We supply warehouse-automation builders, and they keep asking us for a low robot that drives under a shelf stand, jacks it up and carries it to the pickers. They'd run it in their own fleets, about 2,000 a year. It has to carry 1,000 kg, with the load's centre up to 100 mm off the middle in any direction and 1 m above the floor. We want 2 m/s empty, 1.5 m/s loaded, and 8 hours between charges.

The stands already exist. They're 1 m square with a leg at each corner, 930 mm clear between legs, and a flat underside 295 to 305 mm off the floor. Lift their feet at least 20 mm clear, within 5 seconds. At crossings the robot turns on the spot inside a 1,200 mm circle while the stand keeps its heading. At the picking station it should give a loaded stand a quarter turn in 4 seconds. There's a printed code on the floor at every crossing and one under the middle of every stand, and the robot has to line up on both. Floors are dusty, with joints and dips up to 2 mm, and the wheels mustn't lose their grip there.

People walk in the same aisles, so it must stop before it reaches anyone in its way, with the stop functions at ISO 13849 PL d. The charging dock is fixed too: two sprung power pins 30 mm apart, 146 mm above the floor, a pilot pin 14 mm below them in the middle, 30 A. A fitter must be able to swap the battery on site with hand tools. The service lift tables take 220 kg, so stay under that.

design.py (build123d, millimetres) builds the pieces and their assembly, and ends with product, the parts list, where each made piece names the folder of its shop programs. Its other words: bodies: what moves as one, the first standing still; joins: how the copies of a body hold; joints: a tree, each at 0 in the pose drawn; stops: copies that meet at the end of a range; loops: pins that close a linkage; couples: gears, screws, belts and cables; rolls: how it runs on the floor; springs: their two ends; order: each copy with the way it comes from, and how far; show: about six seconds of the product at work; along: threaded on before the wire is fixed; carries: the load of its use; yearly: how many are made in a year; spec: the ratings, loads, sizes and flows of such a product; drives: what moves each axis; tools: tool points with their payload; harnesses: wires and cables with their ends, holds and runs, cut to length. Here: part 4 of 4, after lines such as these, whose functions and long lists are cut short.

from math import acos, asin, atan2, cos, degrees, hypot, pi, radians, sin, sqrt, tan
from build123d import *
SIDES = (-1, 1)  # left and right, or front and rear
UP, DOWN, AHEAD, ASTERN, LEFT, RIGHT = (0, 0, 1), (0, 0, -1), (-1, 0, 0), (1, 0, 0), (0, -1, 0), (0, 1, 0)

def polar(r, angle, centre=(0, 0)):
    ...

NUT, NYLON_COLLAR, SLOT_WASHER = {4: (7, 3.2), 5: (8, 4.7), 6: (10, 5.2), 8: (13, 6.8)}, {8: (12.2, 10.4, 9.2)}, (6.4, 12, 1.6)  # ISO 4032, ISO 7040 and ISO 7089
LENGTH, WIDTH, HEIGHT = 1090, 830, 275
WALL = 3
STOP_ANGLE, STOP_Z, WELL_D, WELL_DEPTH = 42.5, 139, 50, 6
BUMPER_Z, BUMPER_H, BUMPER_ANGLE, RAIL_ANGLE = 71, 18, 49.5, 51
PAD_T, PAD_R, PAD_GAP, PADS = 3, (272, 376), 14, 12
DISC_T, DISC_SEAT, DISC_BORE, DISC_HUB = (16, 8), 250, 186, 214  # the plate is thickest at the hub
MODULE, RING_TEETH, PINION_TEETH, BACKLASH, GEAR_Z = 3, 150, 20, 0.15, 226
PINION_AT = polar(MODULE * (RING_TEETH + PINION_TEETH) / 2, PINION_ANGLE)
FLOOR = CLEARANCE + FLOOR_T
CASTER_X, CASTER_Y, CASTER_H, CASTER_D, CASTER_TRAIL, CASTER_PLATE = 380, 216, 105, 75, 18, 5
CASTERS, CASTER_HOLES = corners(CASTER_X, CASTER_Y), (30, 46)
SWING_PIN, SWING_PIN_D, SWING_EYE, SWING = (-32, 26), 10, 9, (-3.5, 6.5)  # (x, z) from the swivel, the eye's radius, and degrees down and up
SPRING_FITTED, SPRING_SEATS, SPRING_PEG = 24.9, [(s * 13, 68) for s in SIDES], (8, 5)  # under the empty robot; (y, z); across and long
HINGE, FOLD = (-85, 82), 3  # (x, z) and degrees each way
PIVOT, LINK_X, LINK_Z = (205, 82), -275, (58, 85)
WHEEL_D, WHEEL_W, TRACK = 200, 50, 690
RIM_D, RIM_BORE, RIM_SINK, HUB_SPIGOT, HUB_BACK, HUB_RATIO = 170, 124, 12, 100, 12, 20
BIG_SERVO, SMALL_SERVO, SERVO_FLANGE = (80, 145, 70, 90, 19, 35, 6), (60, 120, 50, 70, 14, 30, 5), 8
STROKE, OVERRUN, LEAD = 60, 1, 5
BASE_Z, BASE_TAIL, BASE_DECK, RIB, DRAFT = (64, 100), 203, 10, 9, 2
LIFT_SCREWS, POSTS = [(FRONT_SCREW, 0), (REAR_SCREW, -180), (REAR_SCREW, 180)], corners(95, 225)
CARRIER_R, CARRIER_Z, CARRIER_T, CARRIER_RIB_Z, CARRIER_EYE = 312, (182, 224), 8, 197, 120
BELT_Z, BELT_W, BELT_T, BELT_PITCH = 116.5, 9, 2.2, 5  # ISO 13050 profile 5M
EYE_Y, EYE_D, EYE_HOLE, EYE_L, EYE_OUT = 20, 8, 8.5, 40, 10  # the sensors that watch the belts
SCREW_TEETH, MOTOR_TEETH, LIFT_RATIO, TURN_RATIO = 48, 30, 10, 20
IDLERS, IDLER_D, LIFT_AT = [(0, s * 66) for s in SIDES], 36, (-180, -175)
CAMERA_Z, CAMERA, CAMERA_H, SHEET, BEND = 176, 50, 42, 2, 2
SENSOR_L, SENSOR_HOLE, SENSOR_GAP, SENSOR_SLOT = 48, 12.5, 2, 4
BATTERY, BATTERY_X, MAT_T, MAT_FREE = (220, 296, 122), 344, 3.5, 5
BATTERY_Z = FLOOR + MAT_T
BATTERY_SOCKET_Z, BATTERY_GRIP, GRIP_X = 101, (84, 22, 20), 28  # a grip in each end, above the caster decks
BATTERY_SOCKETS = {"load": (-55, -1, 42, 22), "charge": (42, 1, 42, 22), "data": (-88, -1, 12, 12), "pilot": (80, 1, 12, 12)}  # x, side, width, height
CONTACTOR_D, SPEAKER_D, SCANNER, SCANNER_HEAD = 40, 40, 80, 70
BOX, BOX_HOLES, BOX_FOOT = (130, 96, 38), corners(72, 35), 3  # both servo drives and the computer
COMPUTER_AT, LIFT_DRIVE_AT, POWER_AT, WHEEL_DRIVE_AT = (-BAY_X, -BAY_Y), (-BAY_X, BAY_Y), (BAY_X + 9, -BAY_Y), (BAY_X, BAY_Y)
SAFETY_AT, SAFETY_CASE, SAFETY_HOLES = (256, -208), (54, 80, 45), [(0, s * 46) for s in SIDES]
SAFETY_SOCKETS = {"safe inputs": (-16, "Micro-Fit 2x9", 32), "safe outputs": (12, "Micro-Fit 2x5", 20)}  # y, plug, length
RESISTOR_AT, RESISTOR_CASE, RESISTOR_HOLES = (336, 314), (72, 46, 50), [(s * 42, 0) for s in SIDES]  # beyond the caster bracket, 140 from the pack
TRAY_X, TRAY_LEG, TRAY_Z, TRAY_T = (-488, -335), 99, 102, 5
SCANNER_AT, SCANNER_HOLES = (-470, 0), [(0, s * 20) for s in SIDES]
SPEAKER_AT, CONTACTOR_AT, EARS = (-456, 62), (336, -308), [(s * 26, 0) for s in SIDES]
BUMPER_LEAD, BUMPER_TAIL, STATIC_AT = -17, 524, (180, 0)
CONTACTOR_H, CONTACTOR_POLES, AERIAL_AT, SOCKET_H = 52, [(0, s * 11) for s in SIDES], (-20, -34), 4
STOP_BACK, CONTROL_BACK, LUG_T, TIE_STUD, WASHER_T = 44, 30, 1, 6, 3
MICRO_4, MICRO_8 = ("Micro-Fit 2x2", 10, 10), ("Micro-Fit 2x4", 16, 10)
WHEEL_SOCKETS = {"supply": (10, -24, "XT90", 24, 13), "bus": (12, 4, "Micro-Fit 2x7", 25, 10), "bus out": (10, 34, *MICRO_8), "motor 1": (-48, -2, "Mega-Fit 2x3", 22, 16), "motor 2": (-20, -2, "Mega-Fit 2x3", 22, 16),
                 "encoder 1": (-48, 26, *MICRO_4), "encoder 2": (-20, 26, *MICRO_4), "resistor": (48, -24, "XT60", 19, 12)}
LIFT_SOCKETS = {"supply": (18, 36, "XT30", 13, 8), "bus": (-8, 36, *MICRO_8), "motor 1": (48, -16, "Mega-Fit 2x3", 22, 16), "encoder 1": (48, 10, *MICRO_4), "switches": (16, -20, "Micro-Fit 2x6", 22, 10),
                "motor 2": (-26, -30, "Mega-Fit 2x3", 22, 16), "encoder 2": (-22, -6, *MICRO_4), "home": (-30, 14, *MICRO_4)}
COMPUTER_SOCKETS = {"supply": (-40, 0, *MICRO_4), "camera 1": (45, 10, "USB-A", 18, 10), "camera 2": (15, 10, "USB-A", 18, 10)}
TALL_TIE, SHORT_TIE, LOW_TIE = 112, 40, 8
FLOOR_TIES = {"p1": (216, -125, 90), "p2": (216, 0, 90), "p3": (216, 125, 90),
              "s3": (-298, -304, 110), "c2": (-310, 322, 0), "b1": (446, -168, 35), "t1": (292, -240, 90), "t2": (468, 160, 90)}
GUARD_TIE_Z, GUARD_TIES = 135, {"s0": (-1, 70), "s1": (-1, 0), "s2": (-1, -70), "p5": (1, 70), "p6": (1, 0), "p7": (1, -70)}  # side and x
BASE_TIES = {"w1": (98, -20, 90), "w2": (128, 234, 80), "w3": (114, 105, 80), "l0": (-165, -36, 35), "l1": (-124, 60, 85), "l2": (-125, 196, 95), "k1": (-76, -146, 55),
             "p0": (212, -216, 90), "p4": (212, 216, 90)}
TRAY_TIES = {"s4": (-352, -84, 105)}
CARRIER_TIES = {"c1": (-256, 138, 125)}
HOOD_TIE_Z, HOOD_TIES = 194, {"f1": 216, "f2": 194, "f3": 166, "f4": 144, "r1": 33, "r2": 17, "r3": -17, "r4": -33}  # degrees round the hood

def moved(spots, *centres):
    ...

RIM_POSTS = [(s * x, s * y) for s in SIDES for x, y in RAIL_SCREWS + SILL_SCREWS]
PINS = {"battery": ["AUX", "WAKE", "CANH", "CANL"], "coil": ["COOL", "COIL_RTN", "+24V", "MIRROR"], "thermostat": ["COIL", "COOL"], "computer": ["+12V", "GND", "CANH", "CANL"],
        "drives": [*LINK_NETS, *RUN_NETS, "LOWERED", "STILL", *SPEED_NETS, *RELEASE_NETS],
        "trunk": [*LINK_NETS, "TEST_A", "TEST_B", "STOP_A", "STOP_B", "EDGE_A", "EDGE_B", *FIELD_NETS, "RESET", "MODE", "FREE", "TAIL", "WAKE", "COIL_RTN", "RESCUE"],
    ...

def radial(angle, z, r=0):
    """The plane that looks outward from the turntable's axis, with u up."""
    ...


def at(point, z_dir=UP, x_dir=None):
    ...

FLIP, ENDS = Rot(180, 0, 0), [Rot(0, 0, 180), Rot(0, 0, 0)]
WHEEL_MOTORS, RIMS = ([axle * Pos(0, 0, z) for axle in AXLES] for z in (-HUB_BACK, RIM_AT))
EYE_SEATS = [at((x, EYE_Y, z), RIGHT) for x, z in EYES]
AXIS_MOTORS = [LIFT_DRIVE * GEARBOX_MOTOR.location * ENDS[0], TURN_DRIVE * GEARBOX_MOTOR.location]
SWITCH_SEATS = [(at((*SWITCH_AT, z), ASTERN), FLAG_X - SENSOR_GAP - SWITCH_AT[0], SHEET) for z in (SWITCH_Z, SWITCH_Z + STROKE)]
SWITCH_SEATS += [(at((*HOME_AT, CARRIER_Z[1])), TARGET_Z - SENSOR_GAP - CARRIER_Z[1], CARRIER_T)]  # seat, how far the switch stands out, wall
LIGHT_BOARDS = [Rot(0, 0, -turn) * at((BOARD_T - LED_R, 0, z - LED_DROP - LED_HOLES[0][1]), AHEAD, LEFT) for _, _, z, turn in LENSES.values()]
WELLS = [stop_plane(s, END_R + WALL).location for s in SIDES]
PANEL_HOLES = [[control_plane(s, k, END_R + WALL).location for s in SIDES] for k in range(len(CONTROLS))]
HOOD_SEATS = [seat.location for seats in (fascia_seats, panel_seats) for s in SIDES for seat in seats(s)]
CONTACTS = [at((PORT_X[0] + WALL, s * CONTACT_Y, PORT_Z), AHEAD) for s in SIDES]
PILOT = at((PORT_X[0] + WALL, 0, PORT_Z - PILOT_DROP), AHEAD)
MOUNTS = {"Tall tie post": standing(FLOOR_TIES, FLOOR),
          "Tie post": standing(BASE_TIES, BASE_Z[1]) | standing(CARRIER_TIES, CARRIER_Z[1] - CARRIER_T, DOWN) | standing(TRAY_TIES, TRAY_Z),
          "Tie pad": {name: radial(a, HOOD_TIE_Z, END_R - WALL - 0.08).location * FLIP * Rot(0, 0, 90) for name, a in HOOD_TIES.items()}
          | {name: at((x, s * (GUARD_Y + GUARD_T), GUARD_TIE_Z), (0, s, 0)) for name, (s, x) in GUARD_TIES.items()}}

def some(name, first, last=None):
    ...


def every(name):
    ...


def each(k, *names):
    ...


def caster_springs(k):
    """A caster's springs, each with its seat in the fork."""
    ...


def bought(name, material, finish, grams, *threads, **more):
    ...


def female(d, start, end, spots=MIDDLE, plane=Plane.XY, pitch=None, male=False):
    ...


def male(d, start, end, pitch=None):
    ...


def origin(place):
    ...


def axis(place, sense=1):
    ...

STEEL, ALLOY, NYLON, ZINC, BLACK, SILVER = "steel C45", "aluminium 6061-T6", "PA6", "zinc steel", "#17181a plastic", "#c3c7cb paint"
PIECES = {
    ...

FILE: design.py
    "Stop nut": bought("panel nut M22 x 1", NYLON, BLACK, 2, female(22, 0, 5, pitch=1)),
    "Lit button": bought("push button switch 19 mm, 60 V 5 A, with blue 24 V lamp", "stainless steel 304", "#8fb4ff plastic", 25, male(19, 0, -14, 1)),
    "Plain button": bought("push button switch 19 mm, 24 V 1 A", "stainless steel 304", "stainless steel 304", 25, male(19, 0, -14, 1)),
    "Selector": bought("key switch 19 mm, three positions, key free in the middle only, 24 V 1 A", NYLON, BLACK, 20, male(19, 0, -14, 1)),
    "Service socket": bought("panel socket for the service lead, 12 mm, five pins, 60 V 4 A", NYLON, BLACK, 8, male(12, 0, -14, 1)),
    "Button nut": bought("panel nut M19 x 1", "brass C360", "chrome", 3, female(19, 0, 3, pitch=1)),
    "Socket nut": bought("panel nut M12 x 1", "brass C360", "chrome", 2, female(12, 0, 3, pitch=1)),
}

HANDS = ((1, "left"), (2, "right"))
BASE_POSTS, CARRIER_POSTS, TRAY_POSTS = ([f"Tie post-{list(MOUNTS['Tie post']).index(name) + 1}" for name in ties] for ties in (BASE_TIES, CARRIER_TIES, TRAY_TIES))
GUARD_PADS = [[f"Tie pad-{k}" for k, (side, _) in enumerate(GUARD_TIES.values(), len(HOOD_TIES) + 1) if side == s] for s in SIDES]
BODIES = {
    "frame": ["Floor plate-1"],
    "subframe": ["Rocker beam-1", *some("Rocker arm", 1, 2), *some("Pivot bush", 1, 2), *some("Shim pack", 3, 4), *some("Hinge pin", 3, 4), *some("Keeper", 3, 4), *some("Keeper screw", 5, 8),
                 *some("Caster plate", 1, 2), *some("Caster screw", 1, 8)],
    "links": [*some("Link", 1, 2), *some("Pivot bush", 3, 6)],
    "lift base": [*each(1, "Lift base", "Motor plate", "Lift gearbox", "Axis motor", "Camera bridge", "Switch bracket", "Sensor bracket"), *some("Link pin", 1, 2), *some("Bearing outer ring", 1, 3),
                  *some("Bearing cap", 1, 3), *every("Cap screw"), *some("Guide post", 1, 4), *some("Wide washer", 1, 4), *every("Post screw"), *some("Stop washer", 1, 4), *every("Stop screw"), *some("Idler stud", 1, 2),
                  *some("Plate spacer", 1, 4), *some("Slot washer", 1, 4), *every("Plate screw"), *every("Gearbox screw"), *some("Motor screw", 9, 12), *some("Camera", 1, 2), *every("Camera screw"),
                  *some("Bracket screw", 1, 6), *some("Proximity switch", 1, 2), *some("Switch nut", 1, 4), *some("Base bush", 1, 2), *every("Jack screw"), *some("Jack nut", 1, 2), *BASE_POSTS,
                  *some("Belt", 1, 2), *some("Belt sensor", 1, 2), *some("Sensor nut", 1, 4), *some("Bracket screw", 9, 10)],
    "carrier": [*each(1, "Carrier", "Turn gearbox", "Flag", "Slewing race", "Skirt", "Window"), "Axis motor-2", "Proximity switch-3", *some("Switch nut", 5, 6), *some("Ball nut", 1, 3), *every("Nut screw"),
                *some("Guide bush", 1, 4), *every("Guide screw"), *every("Turn screw"), *some("Motor screw", 13, 16), *some("Bracket screw", 7, 8), *some("Ring dowel", 1, 2), *every("Ring screw"),
                *every("Skirt screw"), *every("Window screw"), *CARRIER_POSTS],
    "turntable": [*each(1, "Disc", "Slewing gear", "Centre cover", "Target screw"), *some("Pad", 1, PADS), *every("Disc screw"), *every("Cover screw")],
    "pinion": ["Pinion-1", "Turn output-1", *each(2, "Shaft washer", "Shaft screw")],
    "turn rotor": ["Axis rotor-2", "Turn input-1"],
    "lift pulley": each(1, "Motor pulley", "Lift output", "Shaft washer", "Shaft screw"),
    "lift rotor": each(1, "Axis rotor", "Lift input"),
    **{f"screw {k}": each(k, "Ball screw", "Screw pulley", "Bearing inner ring", "Locknut") for k in (1, 2, 3)},
    **{f"idler {k}": each(k, "Idler") for k in (1, 2)},
    **{f"{hand} wheel": [*each(k, "Tyre", "Tyre band", "Rim", "Hub output"), *some("Rim screw", 8 * k - 7, 8 * k)] for k, hand in HANDS},
    **{f"{hand} rotor": each(k, "Wheel rotor", "Hub sun") for k, hand in HANDS},
    **{f"swivel {k}": [f"Caster fork-{k}", *caster_springs(k)] for k in (1, 2, 3, 4)},
    **{f"caster arm {k}": each(k, "Caster arm") for k in (1, 2, 3, 4)},
    **{f"caster {k}": each(k, "Caster wheel") for k in (1, 2, 3, 4)},
}

JOINS = [
    *[["Floor plate-1", copy, "weld"] for k in (1, 2) for copy in each(k, "Cross beam", "Cheek", "Kerb", "Caster bracket")],  # stitched MAG fillets, laid with a mandrel through both hub seats
    *[[f"Cheek-{k}", copy, "weld"] for k in (1, 2) for copy in (*some("Cross beam", 1, 2), f"Caster bracket-{k}")],
    *[["Rocker beam-1", f"Rocker arm-{k}", "weld"] for k in (1, 2)],
    *[[f"Pivot bush-{k + n}", f"{seat}-{k}", "press"] for k in (1, 2) for n, seat in ((0, "Rocker arm"), (2, "Link"), (4, "Link"))],
    *[[copy, "Lift base-1", "press"] for k in (1, 2) for copy in each(k, "Link pin", "Base bush")],
    *[[f"Ring dowel-{k}", "Slewing race-1", "press"] for k in (1, 2)],  # m6 in H7
    *[[*each(k, "Tyre band", "Rim"), "press"] for k in (1, 2)],
    *[[*each(k, "Lower cushion", "Limit post"), "glue"] for k in (1, 2)],
    *[[mat, "Floor plate-1", "glue"] for mat in some("Battery mat", 1, 2)],
    *[[pad, "Disc-1", "glue"] for pad in some("Pad", 1, PADS)],
    *[[*each(k, "Bumper", "End rail"), "glue"] for k in (1, 2)],
    *[[f"{hand} panel-1", copy, "glue"] for k, hand in ((1, "Left"), (2, "Right")) for copy in ("Front fascia-1", "Rear fascia-1", *each(k, "Waist band", "Button well"))],  # cemented laps
    *[["Top cover-1", copy, "glue"] for copy in ("Front fascia-1", "Rear fascia-1", *some("Waist band", 1, 2), *some("Doubler", 1, 2), "Table seal-1")],
    *[[shelf, copy, "glue"] for shelf in some("Bay shelf", 1, 2) for copy in ("Front fascia-1", "Bay back-1")],
    *[[f"{lens} lens-1", f"{end} fascia-1", "glue"] for lens, end in (("Left", "Front"), ("Right", "Front"), ("Tail", "Rear"))],
    *[[f"Tie pad-{k}", "Front fascia-1" if angle > 90 else "Rear fascia-1", "glue"] for k, angle in enumerate(HOOD_TIES.values(), 1)],
    *[[pad, f"Mudguard-{k}", "glue"] for k in (1, 2) for pad in GUARD_PADS[k - 1]],
]


def hinge(body, parent, point, way, name=None, **more):
    return {"name": name or body, "type": "hinge", "on": parent, "moves": body, "at": list(point), "axis": list(way), **more}


JOINTS = [
    *[hinge(f"{hand} {part}", "frame", origin(RIMS[k - 1] * Pos(0, 0, WHEEL_W / 2)), LEFT) for part in ("wheel", "rotor") for k, hand in HANDS],
    hinge("subframe", "frame", (HINGE[0], 0, HINGE[1]), RIGHT, "chassis hinge", range=[-FOLD, FOLD], holds_by="load"),  # the floor sets it, through the front casters
    hinge("lift base", "frame", (PIVOT[0], 0, PIVOT[1]), RIGHT, "base pivot"),
    hinge("links", "subframe", (LINK_X, 0, LINK_Z[0]), RIGHT),
    {"name": "lift", "type": "slide", "on": "lift base", "moves": "carrier", "at": [0, 0, CARRIER_Z[0]], "axis": UP, "range": [0, STROKE]},
    hinge("turntable", "carrier", (0, 0, DISC_SEAT), UP),
    hinge("pinion", "carrier", (*PINION_AT, GEAR_Z), UP),
    hinge("turn rotor", "carrier", origin(AXIS_MOTORS[1]), RIGHT),
    *[hinge(f"screw {k}", "lift base", (*spot, BASE_Z[1]), UP) for k, spot in enumerate(LIFT_SCREWS, 1)],
    *[hinge(f"idler {k}", "lift base", (*spot, BELT_Z), UP) for k, spot in enumerate(IDLERS, 1)],
    hinge("lift pulley", "lift base", (*LIFT_AT, BELT_Z), UP),
    hinge("lift rotor", "lift base", origin(AXIS_MOTORS[0]), axis(AXIS_MOTORS[0])),
    *[hinge(f"swivel {k}", "subframe" if x < 0 else "frame", (x, y, CASTER_H), UP) for k, (x, y) in enumerate(CASTERS, 1)],
    *[hinge(f"caster arm {k}", f"swivel {k}", (x + SWING_PIN[0], y, SWING_PIN[1]), LEFT, f"suspension {k}", range=list(SWING), holds_by="load")
      for k, (x, y) in enumerate(CASTERS, 1)],
    *[hinge(f"caster {k}", f"caster arm {k}", (x + CASTER_TRAIL, y, CASTER_D / 2), LEFT) for k, (x, y) in enumerate(CASTERS, 1)],
]

COUPLES = [
    *[{"follows": f"{hand} rotor", "drive": f"{hand} wheel", "ratio": -HUB_RATIO, "between": each(k, "Hub sun", "Hub output"), "unit": True} for k, hand in HANDS],
    *[{"follows": f"screw {k}", "drive": "lift", "ratio": -360 / LEAD, "between": each(k, "Ball screw", "Ball nut"), "unit": True} for k in (1, 2, 3)],
    {"follows": "lift pulley", "drive": "screw 1", "between": ["Motor pulley-1", "Screw pulley-1"], "belt": "Belt-1"},
    *[{"follows": f"idler {k}", "drive": f"screw {k + 1}", "between": [f"Idler-{k}", f"Screw pulley-{k + 1}"], "belt": f"Belt-{k}", "crossed": True} for k in (1, 2)],
    {"follows": "lift rotor", "drive": "lift pulley", "ratio": LIFT_RATIO, "between": ["Lift input-1", "Lift output-1"], "unit": True},
    {"follows": "pinion", "drive": "turntable", "ratio": -RING_TEETH / PINION_TEETH, "between": ["Pinion-1", "Slewing gear-1"]},
    {"follows": "turn rotor", "drive": "pinion", "ratio": TURN_RATIO, "between": ["Turn input-1", "Turn output-1"], "unit": True},
]


def put(names, way=None, travel=60, **more):
    return {"put": [names] if isinstance(names, str) else names, **({"from": list(way), "travel": travel} if way else {}), **more}


def group(name, *steps):
    return {"group": name, "steps": list(steps)}


def pinning(pin, first, keeper, side=UP):
    """A pin on each side, through its shims, with its keeper and the keeper's screws."""
    return [step for k, way in enumerate((LEFT, RIGHT)) for n in [keeper + k]
            for step in (put(f"Shim pack-{n}", UP, 120), put(f"{pin}-{first + k}", way, 50), put(f"Keeper-{n}", side, 20), put(some("Keeper screw", 2 * n - 1, 2 * n), way, 20))]


def wheel_fitting(k, out, back):
    return [group(f"wheel {k}", put(f"Rim-{k}"), put(each(k, "Tyre", "Tyre band"), back)),
            put(each(k, "Hub housing", "Hub sun", "Hub output"), out, 200), put(some("Hub screw", 8 * k - 7, 8 * k), back, 30),
            put(each(k, "Wheel motor", "Wheel rotor"), back, 50), put(some("Motor screw", 4 * k - 3, 4 * k), back, 160),
            put(f"@wheel {k}", out, 150), put(some("Rim screw", 8 * k - 7, 8 * k), out),
            put(f"Mudguard-{k}", out, 150), put(some("Guard screw", 4 * k - 3, 4 * k), out), put(GUARD_PADS[k - 1], out)]


def panel_fitting(k, hand):
    """A side panel with its stop button and small controls."""
    well = WELLS[k - 1]
    steps = [put(f"{hand} panel-1"), put(f"Button well-{k}", axis(well)), put(each(k, "Stop switch", "Stop button"), axis(well)), put(f"Stop nut-{k}", axis(well, -1))]
    for n, name in enumerate(("Lit button", "Plain button", "Selector", "Service socket")):
        hole = PANEL_HOLES[n][k - 1]
        steps += [put(f"{name}-{k}", axis(hole)), put(f"Button nut-{2 * n + k}" if n < 3 else f"Socket nut-{k}", axis(hole, -1))]
    return group(f"{hand} flank", *steps)


# Service  The hood comes off over the turntable with eight screws and two plugs, and with the lift raised lays fuses, boards, drives, end switches and belt tension open.
#          Before a hand goes under it, the empty lift is propped by a split collar on two of its posts.
#          Two screws free the battery's straps. It is lifted by its end grips onto the right caster's deck and slid out, 21 clear of the raised skirt.
#          If it is dead, its load and data plugs go to the new pack by an extension lead, and that raises the lift.
#          A wheel comes off past its sill and mudguard. A wheel motor needs the lift out, which comes away whole on its four pins.
#          New belts need the carrier off, with the slewing ring left on it. The three ball nuts are wound down onto 3 mm gauges on their pulleys before the belts are drawn tight.
ORDER = [
    put("Floor plate-1"), *[put(some(name, 1, 2), UP, 200) for name in ("Cross beam", "Cheek", "Caster bracket", "Kerb")],
    group("subframe", put("Rocker beam-1"), put(some("Rocker arm", 1, 2), ASTERN), put("Pivot bush-1", LEFT), put("Pivot bush-2", RIGHT)),
    put(some("Limit post", 1, 2), UP), put(every("Limit screw"), DOWN), put(some("Lower cushion", 1, 2), UP, 80),
    put("@subframe", UP, 200), *pinning("Hinge pin", 1, 1, DOWN),
    *[put(some(name, 1, 2), UP) for name in ("Upper cushion", "Limit washer", "Limit nut")],
    *[put([*each(k, "Caster plate", "Caster fork", "Caster arm", "Caster wheel"), *caster_springs(k)], DOWN, 120) for k in (1, 2, 3, 4)], put(every("Caster screw"), DOWN, 120),
    put("Static strap-1", DOWN), put("Strap screw-1", DOWN),
    *wheel_fitting(1, LEFT, RIGHT), *wheel_fitting(2, RIGHT, LEFT),
    *[group(f"link {k}", put(f"Link-{k}"), put(f"Pivot bush-{k + 2}", out), put(f"Pivot bush-{k + 4}", back)) for k, out, back in ((1, LEFT, RIGHT), (2, RIGHT, LEFT))],
    group("lift drive", put(each(1, "Lift gearbox", "Lift input", "Lift output")), put(each(1, "Axis motor", "Axis rotor"), axis(AXIS_MOTORS[0], -1)), put(some("Motor screw", 9, 12), axis(AXIS_MOTORS[0], -1), 140),
          put("Motor plate-1", DOWN), put(every("Gearbox screw"), DOWN), *[put(copy, DOWN) for copy in each(1, "Motor pulley", "Shaft washer", "Shaft screw")]),
    group("cameras", put("Camera bridge-1"), put("Camera-1", DOWN, 100), put("Camera-2", UP), put("Camera screw-1", DOWN, 100), put("Camera screw-2", UP)),
    group("end switches", put("Switch bracket-1"), put(some("Proximity switch", 1, 2), AHEAD), put(["Switch nut-2", "Switch nut-4"], AHEAD), put(["Switch nut-1", "Switch nut-3"], ASTERN)),
    group("belt watch", put("Sensor bracket-1"), put(some("Belt sensor", 1, 2), LEFT), put(["Sensor nut-2", "Sensor nut-4"], LEFT), put(["Sensor nut-1", "Sensor nut-3"], RIGHT)),
    *[group(f"jack {k}", put(f"Jack screw-{k}"), put(f"Jack nut-{k}", RIGHT)) for k in (1, 2)],
    group("lift", put("Lift base-1"), put(each(1, "Link pin", "Base bush"), LEFT), put(each(2, "Link pin", "Base bush"), RIGHT),
          *[put(each(k, "Bearing outer ring", "Bearing inner ring"), UP) for k in (1, 2, 3)], put(some("Bearing cap", 1, 3), UP), put(every("Cap screw"), UP),
          put(some("Screw pulley", 1, 3), UP), *[put(each(k, "Ball screw", "Ball nut"), UP, 80) for k in (1, 2, 3)], put(some("Locknut", 1, 3), DOWN),
          put(some("Guide post", 1, 4), UP), put(some("Wide washer", 1, 4), DOWN), put(every("Post screw"), DOWN),
          *[put(each(k, "Idler stud", "Idler"), UP) for k in (1, 2)], put(some("Plate spacer", 1, 4), UP), put("@lift drive", UP, 150),
          put(some("Belt", 1, 2), in_place="wound"),  # the endless belts are dropped over the screws and looped round the motor's pulley as the drive is lowered
          put("@jack 1", LEFT), put("@jack 2", LEFT), put(some("Slot washer", 1, 4), UP, 80), put(every("Plate screw"), UP, 80),
          put("@belt watch", UP, 150), put(some("Bracket screw", 9, 10), UP, 150),
          put("@cameras", UP, 150), put("@end switches", UP, 150), put(some("Bracket screw", 1, 6), UP, 150), put(BASE_POSTS, UP), put("@link 1", LEFT), put("@link 2", RIGHT)),
    put("@lift", UP, 250), *pinning("Pivot pin", 1, 5), *pinning("Hinge pin", 3, 3),
    put(some("Rail spacer", 1, len(RIM_POSTS)), UP),
    group("port", put("Charging funnel-1"), put(some("Charging contact", 1, 2), ASTERN), put(some("Contact nut", 1, 2), AHEAD), put("Pilot contact-1", ASTERN), put("Pilot nut-1", AHEAD),
          put([*some("Contact nut", 3, 4), "Pilot nut-2"], AHEAD)),
    put("Port bracket-1", UP, 200), put(some("Foot screw", 5, 6), UP, 200), put("@port", ASTERN), put(every("Port screw"), ASTERN),
    put(some("Battery stay", 1, 2), UP, 200), put(some("Floor screw", 1, 2), UP, 200), put(some("Battery mat", 1, 2), UP, 200), put("Battery-1", UP, 250),
    put(some("Battery strap", 1, 2), path=[[10, 0, 0], [0, 0, 200]]), put(some("Floor screw", 3, 4), UP, 200),
    put(each(1, "Wheel drive", "Lift drive", "Computer", "Contactor", "Safety controller", "Brake resistor"), UP, 200), put(every("Case screw")[:-2], UP), put(["Aerial-1", *every("Pole screw")], UP),
    put(some("Board spacer", 1, 6), UP), put("Power board-1", UP, 200), put(some("Board screw", 1, 6), UP),
    group("tray", put("Tray-1"), put(["Scanner-1", "Speaker-1"], UP), put(every("Scanner screw"), DOWN), put(every("Case screw")[-2:], UP), put(some("Board spacer", 7, 12), UP),
          put("Control board-1", UP), put(some("Board screw", 7, 12), UP), put(TRAY_POSTS, UP)),
    put("@tray", UP, 250), put(some("Foot screw", 1, 4), UP, 20),
    put("End rail-1", AHEAD), put("End rail-2", ASTERN), put("Sill-1", LEFT), put("Sill-2", RIGHT), put(every("Rail screw"), UP, 20),
    put("Bumper-1", axis(radial(180 + BUMPER_LEAD, 0).location)), put("Bumper-2", axis(radial(BUMPER_LEAD, 0).location)),

    put(some("Tall tie post", 1, len(FLOOR_TIES)), UP),
    group("turn drive", put(each(1, "Turn gearbox", "Turn input", "Turn output")), put(each(2, "Axis motor", "Axis rotor"), LEFT), put(some("Motor screw", 13, 16), LEFT, 140)),
    group("carrier", put("Carrier-1"), put("@turn drive", DOWN, 100), put(every("Turn screw"), UP),
          put("Flag-1", DOWN), put(some("Bracket screw", 7, 8), DOWN), put("Proximity switch-3", UP), put("Switch nut-5", UP), put("Switch nut-6", DOWN), put(CARRIER_POSTS, DOWN)),
    put(some("Guide bush", 1, 4), UP, 150), put("@carrier", UP, 200),
    put(every("Guide screw"), UP), put(every("Nut screw"), UP),  # each bush and nut is tightened where its post or screw holds it
    put("Window-1", UP), put(every("Window screw"), UP), put(some("Stop washer", 1, 4), UP, 20), put(every("Stop screw"), UP, 20),
    group("slewing ring", put(["Slewing race-1", "Slewing gear-1"]), put(some("Ring dowel", 1, 2), DOWN)),
    put("@slewing ring", UP), put(every("Ring screw"), UP), put("Pinion-1", UP), put("Shaft washer-2", UP), put("Shaft screw-2", UP),
    *[group(f"{name} lamp", put(f"{name} lens-1"), put(f"Light board-{k}", axis(board, -1)), put(some("Light screw", 2 * k - 1, 2 * k), axis(board, -1)))
      for k, (name, board) in enumerate(zip(("Left", "Right", "Tail"), LIGHT_BOARDS), 1)],
    panel_fitting(1, "Left"), panel_fitting(2, "Right"),
    # The hood is cemented on a jig that holds the cover's opening on a plug, true to the eight screw pads within 1; on the robot these pads centre it on the rim.
    group("hood", put("Top cover-1"), put("Table seal-1", DOWN), put(some("Doubler", 1, 2), DOWN), put(["Front fascia-1", "Rear fascia-1"], DOWN), put(some("Waist band", 1, 2), DOWN), put("@Left flank", DOWN, 200), put("@Right flank", DOWN, 200),
          *[put(f"@{name} lamp", axis(board, -1)) for name, board in zip(("Left", "Right", "Tail"), LIGHT_BOARDS)],
          put(some("Tie pad", 1, 4), ASTERN, 20), put(some("Tie pad", 5, 8), AHEAD, 20), put(some("Bay shelf", 1, 2), ASTERN, 120), put("Bay back-1", ASTERN)),
    put("@hood", UP, 250), *[put(copy, axis(seat), 20) for k, seat in enumerate(HOOD_SEATS, 1) for copy in each(k, "Hood washer", "Hood screw")],
    put("Skirt-1", UP, 100), put(every("Skirt screw"), UP),
    group("table", put("Disc-1"), put("Target screw-1", DOWN), put(some("Pad", 1, PADS), UP)),
    put("@table", UP), put(every("Disc screw"), UP), put("Centre cover-1", UP), put(every("Cover screw"), UP),
]


# ---------------------------------------------------------------- Wiring


def end(copy, by, place, **more):
    """A plug, lead or terminal: it leaves along the place's z, with its row of pins along x."""
    return {"on": copy, "by": by, "at": origin(place), "out": axis(place), "row": axis(place * Rot(0, 90, 0)), **more}


def power(ref):
    return {"board": "Power board-1", "ref": ref}


def controller(ref):
    return {"board": "Control board-1", "ref": ref}


def socket(box, name):
    centre, sockets = {"Wheel drive": (WHEEL_DRIVE_AT, WHEEL_SOCKETS), "Lift drive": (LIFT_DRIVE_AT, LIFT_SOCKETS), "Computer": (COMPUTER_AT, COMPUTER_SOCKETS)}[box]
    x, y, plug, _, _ = sockets[name]
    return end(f"{box}-1", plug, Pos(*centre) * Pos(x, y, FLOOR + BOX[2] + SOCKET_H), keyed=f"flag marked {name}")


def outlet(name, plug):
    x, side, _, _ = BATTERY_SOCKETS[name]
    return end("Battery-1", plug, at((BATTERY_X + x, side * (BATTERY[1] / 2 + SOCKET_H), BATTERY_Z + BATTERY_SOCKET_Z), (0, side, 0)), keyed=f"colour of the {name} housing", after=CHASSIS_DONE)


def lug(copy, size, point, stud, way):
    return {"on": copy, "by": f"ring M{size}", "at": list(point), "out": list(way), "row": list(stud)}


def ties(across, *names):
    """Cable ties on the mounts of these names, round a bundle so far across."""
    saddles = {name: (f"{kind}-{k}", place * Pos(0, 0, high + across / 2) * Rot(0, 90, 0))
               for (kind, places), high in zip(MOUNTS.items(), (TALL_TIE, SHORT_TIE, LOW_TIE)) for k, (name, place) in enumerate(places.items(), 1)}
    return {name: {"tie": saddles[name][0], "at": origin(saddles[name][1]), "along": axis(saddles[name][1])} for name in names}


CHASSIS_DONE = "Tall tie post-1"  # the step after which the chassis is wired
COLOURS = ("brown", "blue", "white", "green", "yellow", "grey", "pink", "red", "violet", "orange", "black", "turquoise")
COLOURS += tuple(f"white-{colour}" for colour in COLOURS if colour != "white")
RESCUE_AMPS = 1.2


def cable(kind, d, start, finish, nets, first_pin=1, amps=0.2, **heavier):
    return {"kind": kind, "d": d, "from": start, "to": finish, "cores": [[net, str(k + 1), str(k + first_pin), COLOURS[k], heavier.get(net, amps)] for k, net in enumerate(nets)]}


def loom(start, finish, nets, amps):
    return [[net, f"{start}.{k + 1}", f"{finish}.{k + 1}", f"AWG24 {COLOURS[k]}", amps] for k, net in enumerate(nets)]


def braid(*via):
    return {"via": list(via), "cover": "braid"}


def servo_ends(tag, copy, place, frame, way, box, channel):
    """The two leads of a servo, which leave its outlet block toward way, and their plugs on the drive."""
    block, across = place * Pos(frame[0] / 2 + 8, 0, 22 - frame[1]), Vector(way).cross(place.x_axis.direction)
    mouth = block.position + Vector(way) * (18 if Vector(way).dot(place.z_axis.direction) ** 2 > 0.5 else 14)
    leads = [at(mouth + across * offset, way, across) for offset in (5, -9)]
    return {f"{tag} motor": end(copy, "lead", leads[0]), f"{tag} encoder": end(copy, "lead", leads[1]), f"{tag} power": socket(box, f"motor {channel}"), f"{tag} feedback": socket(box, f"encoder {channel}")}


def servo_wires(tag, phase, thin, amps):
    cores = [("U", phase, "brown", amps), ("V", phase, "black", amps), ("W", phase, "grey", amps), ("PE", thin, "green-yellow", 0), ("BRAKE+", thin, "red", 0.4), ("BRAKE-", thin, "white", 0.4)]
    return [[f"{tag} {net}", f"{tag} motor.{k}", f"{tag} power.{k}", f"{size} {colour}", load] for k, (net, size, colour, load) in enumerate(cores, 1)]


def encoder_cable(tag):
    return cable("4x0.14 screened robot cable", 4.2, f"{tag} encoder", f"{tag} feedback", [f"{tag} {net}" for net in ("5V", "0V", "SD+", "SD-")])


def sensor(k):
    seat, out, _ = SWITCH_SEATS[k - 1]
    return end(f"Proximity switch-{k}", "lead", seat * Pos(0, 0, out - SENSOR_L) * FLIP)


def sensor_cable(name, plug, first_pin=1):
    return cable("3x0.14 robot cable", 3, name, plug, [f"{name} {net}" for net in ("24V", "0V", "OUT")], first_pin, 0.02)


def hood_harness(name, plug, stop, side, lights, pads, fork, runs):
    """One end of the hood: its stop button, its four small controls and its lights, on one plug, with slack to raise the hood and reach it."""
    nets, controls = PINS[name], dict(zip(("lit", "plain", "selector", "service"), ("Lit button", "Plain button", "Selector", "Service socket")))
    ends = {"plug": plug, "stop": end(f"Stop switch-{stop}", "solder", WELLS[stop - 1] * Pos(0, 0, -WELL_DEPTH - STOP_BACK) * FLIP, pitch=4)}
    ends |= {key: end(f"{piece}-{side}", "solder", pair[side - 1] * Pos(0, 0, -CONTROL_BACK) * FLIP, pitch=3) for (key, piece), pair in zip(controls.items(), PANEL_HOLES)}
    ends |= {f"light {k}": {"board": f"Light board-{k}", "ref": "J1"} for k in lights}
    pins = [*[f"stop.{k}" for k in (1, 2, 3, 4)], "lit.1", "lit.2", "lit.3", "plain.1", "selector.1", "selector.3", "service.1", "service.3", "service.4", *[f"light {k}.{pin}" for k in lights for pin in (1, 2)]]
    wires = [[net + ">DIM" * (net in ("LEFT", "RIGHT", "TAIL")), f"plug.{k + 1}", pin, f"AWG24 {COLOURS[k]}", RESCUE_AMPS if net in ("GND", "RESCUE") else 0.05] for k, (net, pin) in enumerate(zip(nets, pins))]
    links = [("+24V", "lit.3", "plain.2", 0.05), ("+24V", "plain.2", "selector.2", 0.05), ("RESET", "plain.1", "service.5", 0.05), ("GND", "lit.2", "service.2", RESCUE_AMPS)]
    wires += [[net, a, b, f"AWG24 {COLOURS[nets.index(net)]}", amps] for net, a, b, amps in links]
    return {"name": name.capitalize(), "after": "@hood", "ends": ends, "holds": {**ties(6, *pads), "fork": fork}, "runs": [braid(*run) if len(run) > 4 else run for run in runs], "wires": wires}


def bumper_lead(name, k, plug, holds, run):
    tail = ENDS[k - 1] * radial(BUMPER_LEAD, BUMPER_Z, BUMPER_TAIL).location * FLIP
    return {"name": name.capitalize(), "after": CHASSIS_DONE, "ends": {"edge": end(f"Bumper-{k}", "lead", tail), "plug": plug}, "holds": holds, "runs": [run],
            "cables": [cable("4x0.14 cable", 3.6, "edge", "plug", PINS[name], amps=0.05)]}


def safety_loom(name, ref, *run):
    y, plug, _ = SAFETY_SOCKETS[name]
    unit = end("Safety controller-1", plug, Pos(SAFETY_AT[0], SAFETY_AT[1] + y, FLOOR + SAFETY_CASE[2] + SOCKET_H))
    return {"name": name.capitalize(), "after": CHASSIS_DONE, "ends": {"unit": unit, "board": power(ref)}, "runs": [braid("unit", *run, "board")], "wires": loom("unit", "board", PINS[name], 0.4)}


def round_hood(r, angle, z):
    return [*[round(v) for v in polar(r, angle)], z]


RESISTOR_LEADS = [at((RESISTOR_AT[0] - RESISTOR_CASE[0] / 2, RESISTOR_AT[1] + y, FLOOR + RESISTOR_CASE[2] - 10), AHEAD, RIGHT) for y in (6, -14)]
POLES = [(*spot, FLOOR + CONTACTOR_H) for spot in moved(CONTACTOR_POLES, CONTACTOR_AT)]

# Rails    BAT   50.4 V, 60 A fuse in the pack, on silicone wire of 68 A: pack to contactor.
#          BUS   behind the contactor: 50 A fuse to the wheel drive (wire of 68 A), 15 A fuse to the lift drive (wire of 21 A).
#                What the pack won't take in braking goes to the resistor from 61 V, up to 30 A (wire of 38 A).
#                The resistor's thermostat lies in the contactor's coil circuit, COIL to COOL: a chopper that fails short is cut off within 30 s.
#          AUX   50.4 V, 3 A, switched on in the pack by either lit button. It alone feeds the power board's converters, which so never see the bus rise.
#                RESCUE, 48 V from the service lead, joins it through a diode ahead of the fuse; from the front socket it comes by the trunk.
#          +24V  2 A: safety controller, control board, contactor coil, logic of both drives, scanner, lights, speaker.   +12V  2 A: computer and, by USB, its cameras.
# Charge   30 A, to 57.4 V. The contacts are dead until the dock signals on the pilot, which makes last and breaks first.
# Motors   Wheels, 19 A each: wheel drive, "Wheel motors". Lift, 10 A: lift drive, "Lift motor". Turntable, 10 A: lift drive, "Carrier".
#          Each brake has a 24 V output, made from BUS (from +24V for release by hand), and each encoder an input on the motor's own drive, in the motor's harness.
#          The loaded wheels take 9 A from BUS at full speed and 34 A at their rated power; the drive allows 55 A for 3 s.
# Sensors  End switches, home sensor and belt sensors: lift drive; with a belt gone it sets the load down on the other, and lifts no more.
#          Gyro and the scanner's warning field: control board. Cameras: computer. CAN links pack, drives, both controllers and computer.
# Stop     The safety controller has three pairs of channels: the stop buttons and the bumpers on its test pulses, and the scanner's OSSDs.
#          Any of them drops RUN_A and RUN_B, safe stop 1: the motors brake on a watched ramp, 0.8 m/s2 with the lift raised and 1.2 lowered, and at STILL the brakes close and the torque goes off.
#          After a scanner trip the contactor stays in, and the robot goes on by itself 2 s after the field has cleared.
#          After a stop button or bumper it drops at STILL, or in 2.1 s at the latest, until a plain button is pressed and let go with its mirror contact shut.
#          The brakes stop the robot only if ramp or supply fails: 0.8 m/s2 and 550 J each with the load. The drive tests them against its motors at each docking.
# Speeds   One of four safe lines picks both the drive's speed limit and the scanner's field. FAST is given only with LOWERED, the lift drive's safe cam.
#          A field is 1.1 x (0.15 s of response + the ramp) + 0.41 m for the scanner's set-back and tolerance, a foot and the stand's overhang:
#          CREEP 0.3 m/s, 0.55 m.   SLOW 0.8 m/s, 1.0 m.   LADEN 1.5 m/s, 2.25 m.   FAST 2 m/s, 2.6 m.
#          Astern, where no scanner looks, safe direction keeps the mean of both wheels to 0.08 m/s: a stop of 8 mm, within the bumper. It backs only into the dock, and leaves stands ahead.
# Rescue   The key switches only ask the safety controller; what it grants lasts while a plain button or the service lead's grip is held, and a stop button ends it.
#          MODE passes over bumpers and scanner at CREEP, to draw clear or set the load down.
#          FREE gives RELEASE_A and RELEASE_B, from standstill and on a fresh press only: the wheels' brakes open with the torque off, and close again above 0.3 m/s or at a bumper.
#          With a dead pack RESCUE feeds the same controller and drive, so the same conditions hold.
HARNESSES = [
    {"name": "Battery", "after": CHASSIS_DONE,
     "ends": {"pack": outlet("load", "SB50"), "in": lug("Contactor-1", 5, POLES[1], UP, AHEAD), "out": lug("Contactor-1", 5, POLES[0], UP, ASTERN), "board": power("J1")},
     "holds": ties(12, "t1"),
     "runs": [["pack", 58, "t1", 120, [285, -290, 110], "in"], ["t1", 225, [300, -318, 140], [344, -350, 95], "board"], ["out", 100, [368, -338, 66], "board"]],
     "wires": [["BAT", "pack.1", "in.1", "AWG8 silicone red", 44], ["BUS", "out.1", "board.2", "AWG8 silicone red", 44], ["GND", "pack.2", "board.1", "AWG8 silicone black", 44]]},
    {"name": "Battery data", "after": CHASSIS_DONE, "ends": {"pack": outlet("data", MICRO_4[0]), "board": power("J4")}, "runs": [["pack", 195, [268, -245, 135], "board"]],
     "cables": [cable("4x0.5 screened cable", 6, "pack", "board", PINS["battery"], amps=1.5)]},
    {"name": "Coil", "after": CHASSIS_DONE, "ends": {"coil": end("Contactor-1", "lead", at((CONTACTOR_AT[0] - CONTACTOR_D / 2, CONTACTOR_AT[1], FLOOR + 42), AHEAD, RIGHT)), "board": power("J9")},
     "runs": [["coil", 45, "board"]], "wires": loom("coil", "board", PINS["coil"], 0.25)},
    safety_loom("safe inputs", "J11", 145, [255, -258, 122]),
    safety_loom("safe outputs", "J12", 205, [250, -265, 138]),
    {"name": "Charge", "after": "Port screw-1",
     "ends": {"pack": outlet("charge", "SB50"), **{pole: lug(f"Charging contact-{k + 1}", 6, origin(CONTACTS[k] * Pos(0, 0, WALL + NUT[6][1])), AHEAD, (0, 0.28, 0.96)) for k, pole in enumerate(("minus", "plus"))},
              "relay": outlet("pilot", "Micro-Fit 2x1"), "pilot": lug("Pilot contact-1", 4, origin(PILOT * Pos(0, 0, WALL + NUT[4][1])), AHEAD, (0, 0.96, -0.28))},
     "holds": {name: {**hold, "after": CHASSIS_DONE} for name, hold in ties(10, "t2").items()},
     "runs": [["pack", 160, [428, 228, 142], "t2", 170, [466, 62, 180], "plus"], ["t2", 210, [460, 30, 192], "minus"], ["relay", 100, [445, 196, 142], "t2", 160, [466, 70, 130], "pilot"]],
     "wires": [["CHARGE+", "pack.1", "plus.1", "6 mm2 silicone red", 30], ["CHARGE-", "pack.2", "minus.1", "6 mm2 silicone black", 30], ["PILOT", "relay.1", "pilot.1", "AWG20 yellow", 0.02]]},
    {"name": "Drives", "after": CHASSIS_DONE,
     "ends": {"wheels": power("J2"), "lift": power("J3"), "bus": power("J5"), "wheel supply": socket("Wheel drive", "supply"), "wheel bus": socket("Wheel drive", "bus"),
              "onward": socket("Wheel drive", "bus out"), "lift supply": socket("Lift drive", "supply"), "lift bus": socket("Lift drive", "bus"),
              "coil": power("J13"), "thermostat": end("Brake resistor-1", "lead", RESISTOR_LEADS[1])},
     "holds": ties(16, "p0", "p1", "p2", "p3", "p4") | ties(8, "p5", "p6", "p7"),
     "runs": [["wheels", 185, "p0"], ["lift", 178, "p0"], ["coil", 168, "p0"], ["bus", 148, "p0", 94, "p1", 126, "p2", 126, "p3", 94, "p4", 130, "wheel supply"], ["p4", 168, "wheel bus"], ["p4", 180, "thermostat"],
              ["p4", 285, [195, 350, 152], "p5", 71, "p6", 71, "p7", 160, [-150, 386, 136], "lift supply"], ["onward", 180, "p5"], ["p7", 175, "lift bus"]],
     "wires": [["WHEELS", "wheels.2", "wheel supply.2", "AWG8 silicone red", 34], ["GND", "wheels.1", "wheel supply.1", "AWG8 silicone black", 34],
               ["LIFT", "lift.2", "lift supply.2", "AWG16 silicone red", 10], ["GND", "lift.1", "lift supply.1", "AWG16 silicone black", 10], *loom("coil", "thermostat", PINS["thermostat"], 0.25)],
     "cables": [cable("14x0.25 cable, twisted pairs", 7.8, "bus", "wheel bus", PINS["drives"], amps=0.8), cable("7x0.25 screened cable", 5.7, "onward", "lift bus", PINS["drives"][:7])]},
    {"name": "Resistor", "after": CHASSIS_DONE,
     "ends": {"resistor": end("Brake resistor-1", "lead", RESISTOR_LEADS[0]), "drive": socket("Wheel drive", "resistor")},
     "runs": [["resistor", 95, [272, 322, 110], "drive"]], "wires": [["CHOPPER", "resistor.1", "drive.1", "AWG12 silicone white", 7], ["WHEELS", "resistor.2", "drive.2", "AWG12 silicone red", 7]]},
    {"name": "Wheel motors", "after": CHASSIS_DONE,
     "ends": {key: one for k, hand in HANDS for key, one in servo_ends(hand, f"Wheel motor-{k}", WHEEL_MOTORS[k - 1], BIG_SERVO, ASTERN, "Wheel drive", k).items()},
     "holds": ties(12, "w1", "w3") | ties(17, "w2"),
     "runs": [braid("left motor", 175, "w1", 128, "w3", 128, "w2", 140, "left power"), ["left encoder", 160, "w1"], ["w2", 170, "left feedback"],
              braid("right motor", 180, [100, 158, 150], "w2", 150, "right power"), ["right encoder", 167, [95, 168, 152], "w2", 180, "right feedback"]],
     "wires": [wire for _, hand in HANDS for wire in servo_wires(hand, "2.5 mm2 silicone", "AWG16 silicone", 19)], "cables": [encoder_cable(hand) for _, hand in HANDS]},
    {"name": "Lift motor", "after": CHASSIS_DONE,
     "ends": {**servo_ends("lift", "Axis motor-1", AXIS_MOTORS[0], SMALL_SERVO, axis(AXIS_MOTORS[0]), "Lift drive", 1), "down": sensor(1), "up": sensor(2), "switches": socket("Lift drive", "switches"),
              **{f"belt {k}": end(f"Belt sensor-{k}", "lead", seat * Pos(0, 0, EYE_OUT - EYE_L) * FLIP) for k, seat in enumerate(EYE_SEATS, 1)}},
     "holds": ties(10, "l0", "l1", "l2"),
     "runs": [braid("lift motor", 112, "l0", 115, "l1", 137, "l2", 164, "lift power"), ["lift encoder", 114, "l0"], ["l2", 189, "lift feedback"], ["down", 100, "l2", 178, "switches"], ["up", 105, "l2"],
              ["belt 1", 120, [-122, -14, 142], "l1"], ["belt 2", 120, [-108, -14, 152], "l1"]],
     "wires": servo_wires("lift", "AWG16 flex", "AWG16 flex", 10),
     "cables": [encoder_cable("lift"), *[sensor_cable(name, "switches", 1 + 3 * k) for k, name in enumerate(("down", "up", "belt 1", "belt 2"))]]},
    {"name": "Carrier", "after": "Stop screw-1",
     "ends": {**servo_ends("turn", "Axis motor-2", AXIS_MOTORS[1], SMALL_SERVO, RIGHT, "Lift drive", 2), "home": sensor(3), "input": socket("Lift drive", "home")},
     "holds": ties(10, "c1", "c2"),
     "runs": [braid("turn motor", 100, "c1", 264, [-335, 237, 155], [-358, 294, 148], "c2", 120, "turn power"), ["turn encoder", 105, "c1"], ["home", 51, "c1"], ["c2", 125, "turn feedback"], ["c2", 120, "input"]],
     "wires": servo_wires("turn", "AWG16 flex", "AWG16 flex", 10), "cables": [encoder_cable("turn"), sensor_cable("home", "input")]},
    {"name": "Cameras", "after": CHASSIS_DONE,
     "ends": {**{f"camera {k}": end(f"Camera-{k}", "lead", at((0, -CAMERA / 2, CAMERA_Z + rise), LEFT)) for k, rise in ((1, -12), (2, 10))}, **{f"port {k}": socket("Computer", f"camera {k}") for k in (1, 2)}},
     "holds": ties(7, "k1"),
     "runs": [["camera 1", 155, "k1", 234, [-128, -225, 150], "port 1"], ["camera 2", 160, "k1", 249, [-132, -222, 155], "port 2"]],
     "cables": [{"kind": "USB cable", "d": 4, "from": f"camera {k}", "to": f"port {k}", "amps": 0.5} for k in (1, 2)]},
    {"name": "Trunk", "after": CHASSIS_DONE, "ends": {"rear": power("J6"), "feed": power("J10"), "computer": socket("Computer", "supply"), "front": controller("J1")},
     "holds": ties(14, "s0", "s1", "s2") | ties(10, "s3", "s4"),
     "runs": [["rear", 205, [165, -386, 132], "s0", 71, "s1", 71, "s2", 285, [-240, -382, 142], "s3", 240, [-318, -140, 148], "s4", 185, [-350, 5, 174], "front"], ["feed", 170, [150, -390, 128], "s0"], ["s2", 220, [-205, -352, 130], "computer"]],
     "cables": [cable("24x0.25 cable, twisted pairs", 9.9, "rear", "front", PINS["trunk"], amps=0.8, GND=RESCUE_AMPS, RESCUE=RESCUE_AMPS), cable("4x0.5 screened cable", 6, "feed", "computer", PINS["computer"], amps=1.5)]},
    {"name": "Scanner", "after": CHASSIS_DONE, "ends": {"scanner": end("Scanner-1", "lead", at((SCANNER_AT[0] + SCANNER / 2, -25, TRAY_Z + 36), ASTERN)), "board": controller("J4")},
     "runs": [["scanner", 95, [-400, 2, 152], "board"]], "cables": [cable("9x0.14 cable", 5.2, "scanner", "board", PINS["scanner"])]},
    {"name": "Speaker", "after": CHASSIS_DONE, "ends": {"speaker": end("Speaker-1", "lead", at((SPEAKER_AT[0] + SPEAKER_D / 2, SPEAKER_AT[1], TRAY_Z + 19), ASTERN, RIGHT)), "board": controller("J5")},
     "runs": [["speaker", 37, "board"]], "wires": loom("speaker", "board", PINS["speaker"], 0.1)},
    bumper_lead("front bumper", 1, controller("J3"), {}, ["edge", 185, [-455, 125, 100], [-415, 88, 142], "plug"]),
    bumper_lead("rear bumper", 2, power("J8"), ties(4, "b1"), ["edge", 110, [478, -146, 115], "b1", 270, [340, -255, 140], "plug"]),
    hood_harness("front hood", controller("J2"), 1, 2, (1, 2), ("f1", "f2", "f3", "f4"), {"at": round_hood(470, 137, 175), "along": [0.3, 0.3, -0.9]},
                 [["plug", 270, [-402, -52, 186], [-445, -15, 200], [-495, -65, 195], "f2", 205, "f1", 130, round_hood(462, 222, 168), "stop"], ["f1", 90, round_hood(476, 220, 200), "light 1"],
                  ["plug", 340, [-405, -70, 190], [-455, -70, 212], [-480, 20, 210], "f3", 205, "f4", 85, "fork", 42, "lit"], ["f3", 95, round_hood(476, 161, 200), "light 2"],
                  ["fork", 75, "plain"], ["fork", 60, "selector"], ["fork", 80, "service"]]),
    hood_harness("rear hood", power("J7"), 2, 1, (3,), ("r1", "r2", "r3", "r4"), {"at": round_hood(440, -44, 165), "along": [0.9, -0.3, 0.3]},
                 [["plug", 275, [238, -312, 135], [222, -352, 170], [268, -348, 168], "fork", 135, "r4", 150, "r3", 320, [472, 0, 212], "r2", 150, "r1", 140, round_hood(462, 41, 168), "stop"], ["r2", 100, round_hood(478, 13, 192), "light 3"],
                  ["fork", 70, "lit"], ["fork", 80, "plain"], ["fork", 70, "selector"], ["fork", 85, "service"]]),
]

product = {
    "name": "Jacking warehouse robot, 1,000 kg",
    "yearly": 2000,
    "pieces": PIECES,
    "bodies": BODIES,
    "joins": JOINS,
    "joints": JOINTS,
    "loops": [{"between": ["links", "lift base"], "at": [LINK_X, 0, LINK_Z[1]], "axis": RIGHT}],
    "stops": [{"joint": "chassis hinge", "at": -FOLD, "between": ["Rocker beam-1", "Lower cushion-1"]}, {"joint": "chassis hinge", "at": FOLD, "between": ["Rocker beam-1", "Upper cushion-1"]},
              *[{"joint": f"suspension {k}", "at": angle, "between": each(k, "Caster arm", "Caster fork")} for k in (1, 2, 3, 4) for angle in SWING]],
    "springs": [{"copy": copy, "from": [f"swivel {k}", origin(seat)], "to": [f"caster arm {k}", origin(seat * Pos(0, 0, SPRING_FITTED))]}
                for k in (1, 2, 3, 4) for copy, seat in caster_springs(k).items()],
    "couples": COUPLES,
    # Wheel: 2.4 N m x 20 x 0.95. Lift: 1.27 N m x 16 on a lead of 5, at 0.74, gives 18.9 kN, and the two belts share 240 N under the payload. Turntable: 1.27 N m x 150 x 0.85.
    # The wheels give 45 N m up to 1.5 m/s, and above it 712 W each: 36 N m at 2 m/s. With a load they are ramped at 0.6 m/s2.
    # The peaks are the drives' current limits, which spare the reducers and the belts.
    "drives": [
        *[{"joint": f"{hand} wheel", "by": each(k, "Wheel motor", "Wheel rotor"), "rated": 45, "peak": 100, "speed": 1146, "brake": True} for k, hand in HANDS],
        {"joint": "lift", "by": each(1, "Axis motor", "Axis rotor"), "rated": 15000, "peak": 20000, "speed": 15, "brake": True},
        {"joint": "turntable", "by": each(2, "Axis motor", "Axis rotor"), "rated": 150, "peak": 280, "speed": 120, "brake": True},
    ],
    "tools": [{"on": "Disc-1", "at": [0, 0, HEIGHT], "payload_kg": 1000}],
    "carries": [{"on": some("Pad", 1, PADS), "newtons": 9810}],
    "rolls": {"along": AHEAD, "wheels": [*[[f"{hand} wheel", f"Tyre-{k}"] for k, hand in HANDS], *[[f"caster {k}", f"Caster wheel-{k}"] for k in (1, 2, 3, 4)]]},
    "harnesses": HARNESSES,
    "order": ORDER,
    "show": [{"move": {"roll": 300}, "seconds": 1}, {"light": True, "seconds": 0.3}, {"move": {"lift": STROKE}, "seconds": 1.5}, {"move": {"roll": 700}, "seconds": 1},
             {"move": {"turntable": 90}, "seconds": 1.5}, {"move": {"lift": 0}, "seconds": 1.5}, {"move": {"roll": 1000}, "seconds": 1}],
    "spec": {"size": [LENGTH, WIDTH, HEIGHT], "grams": 165000, "volts": 50.4, "run_hours": 8},
}
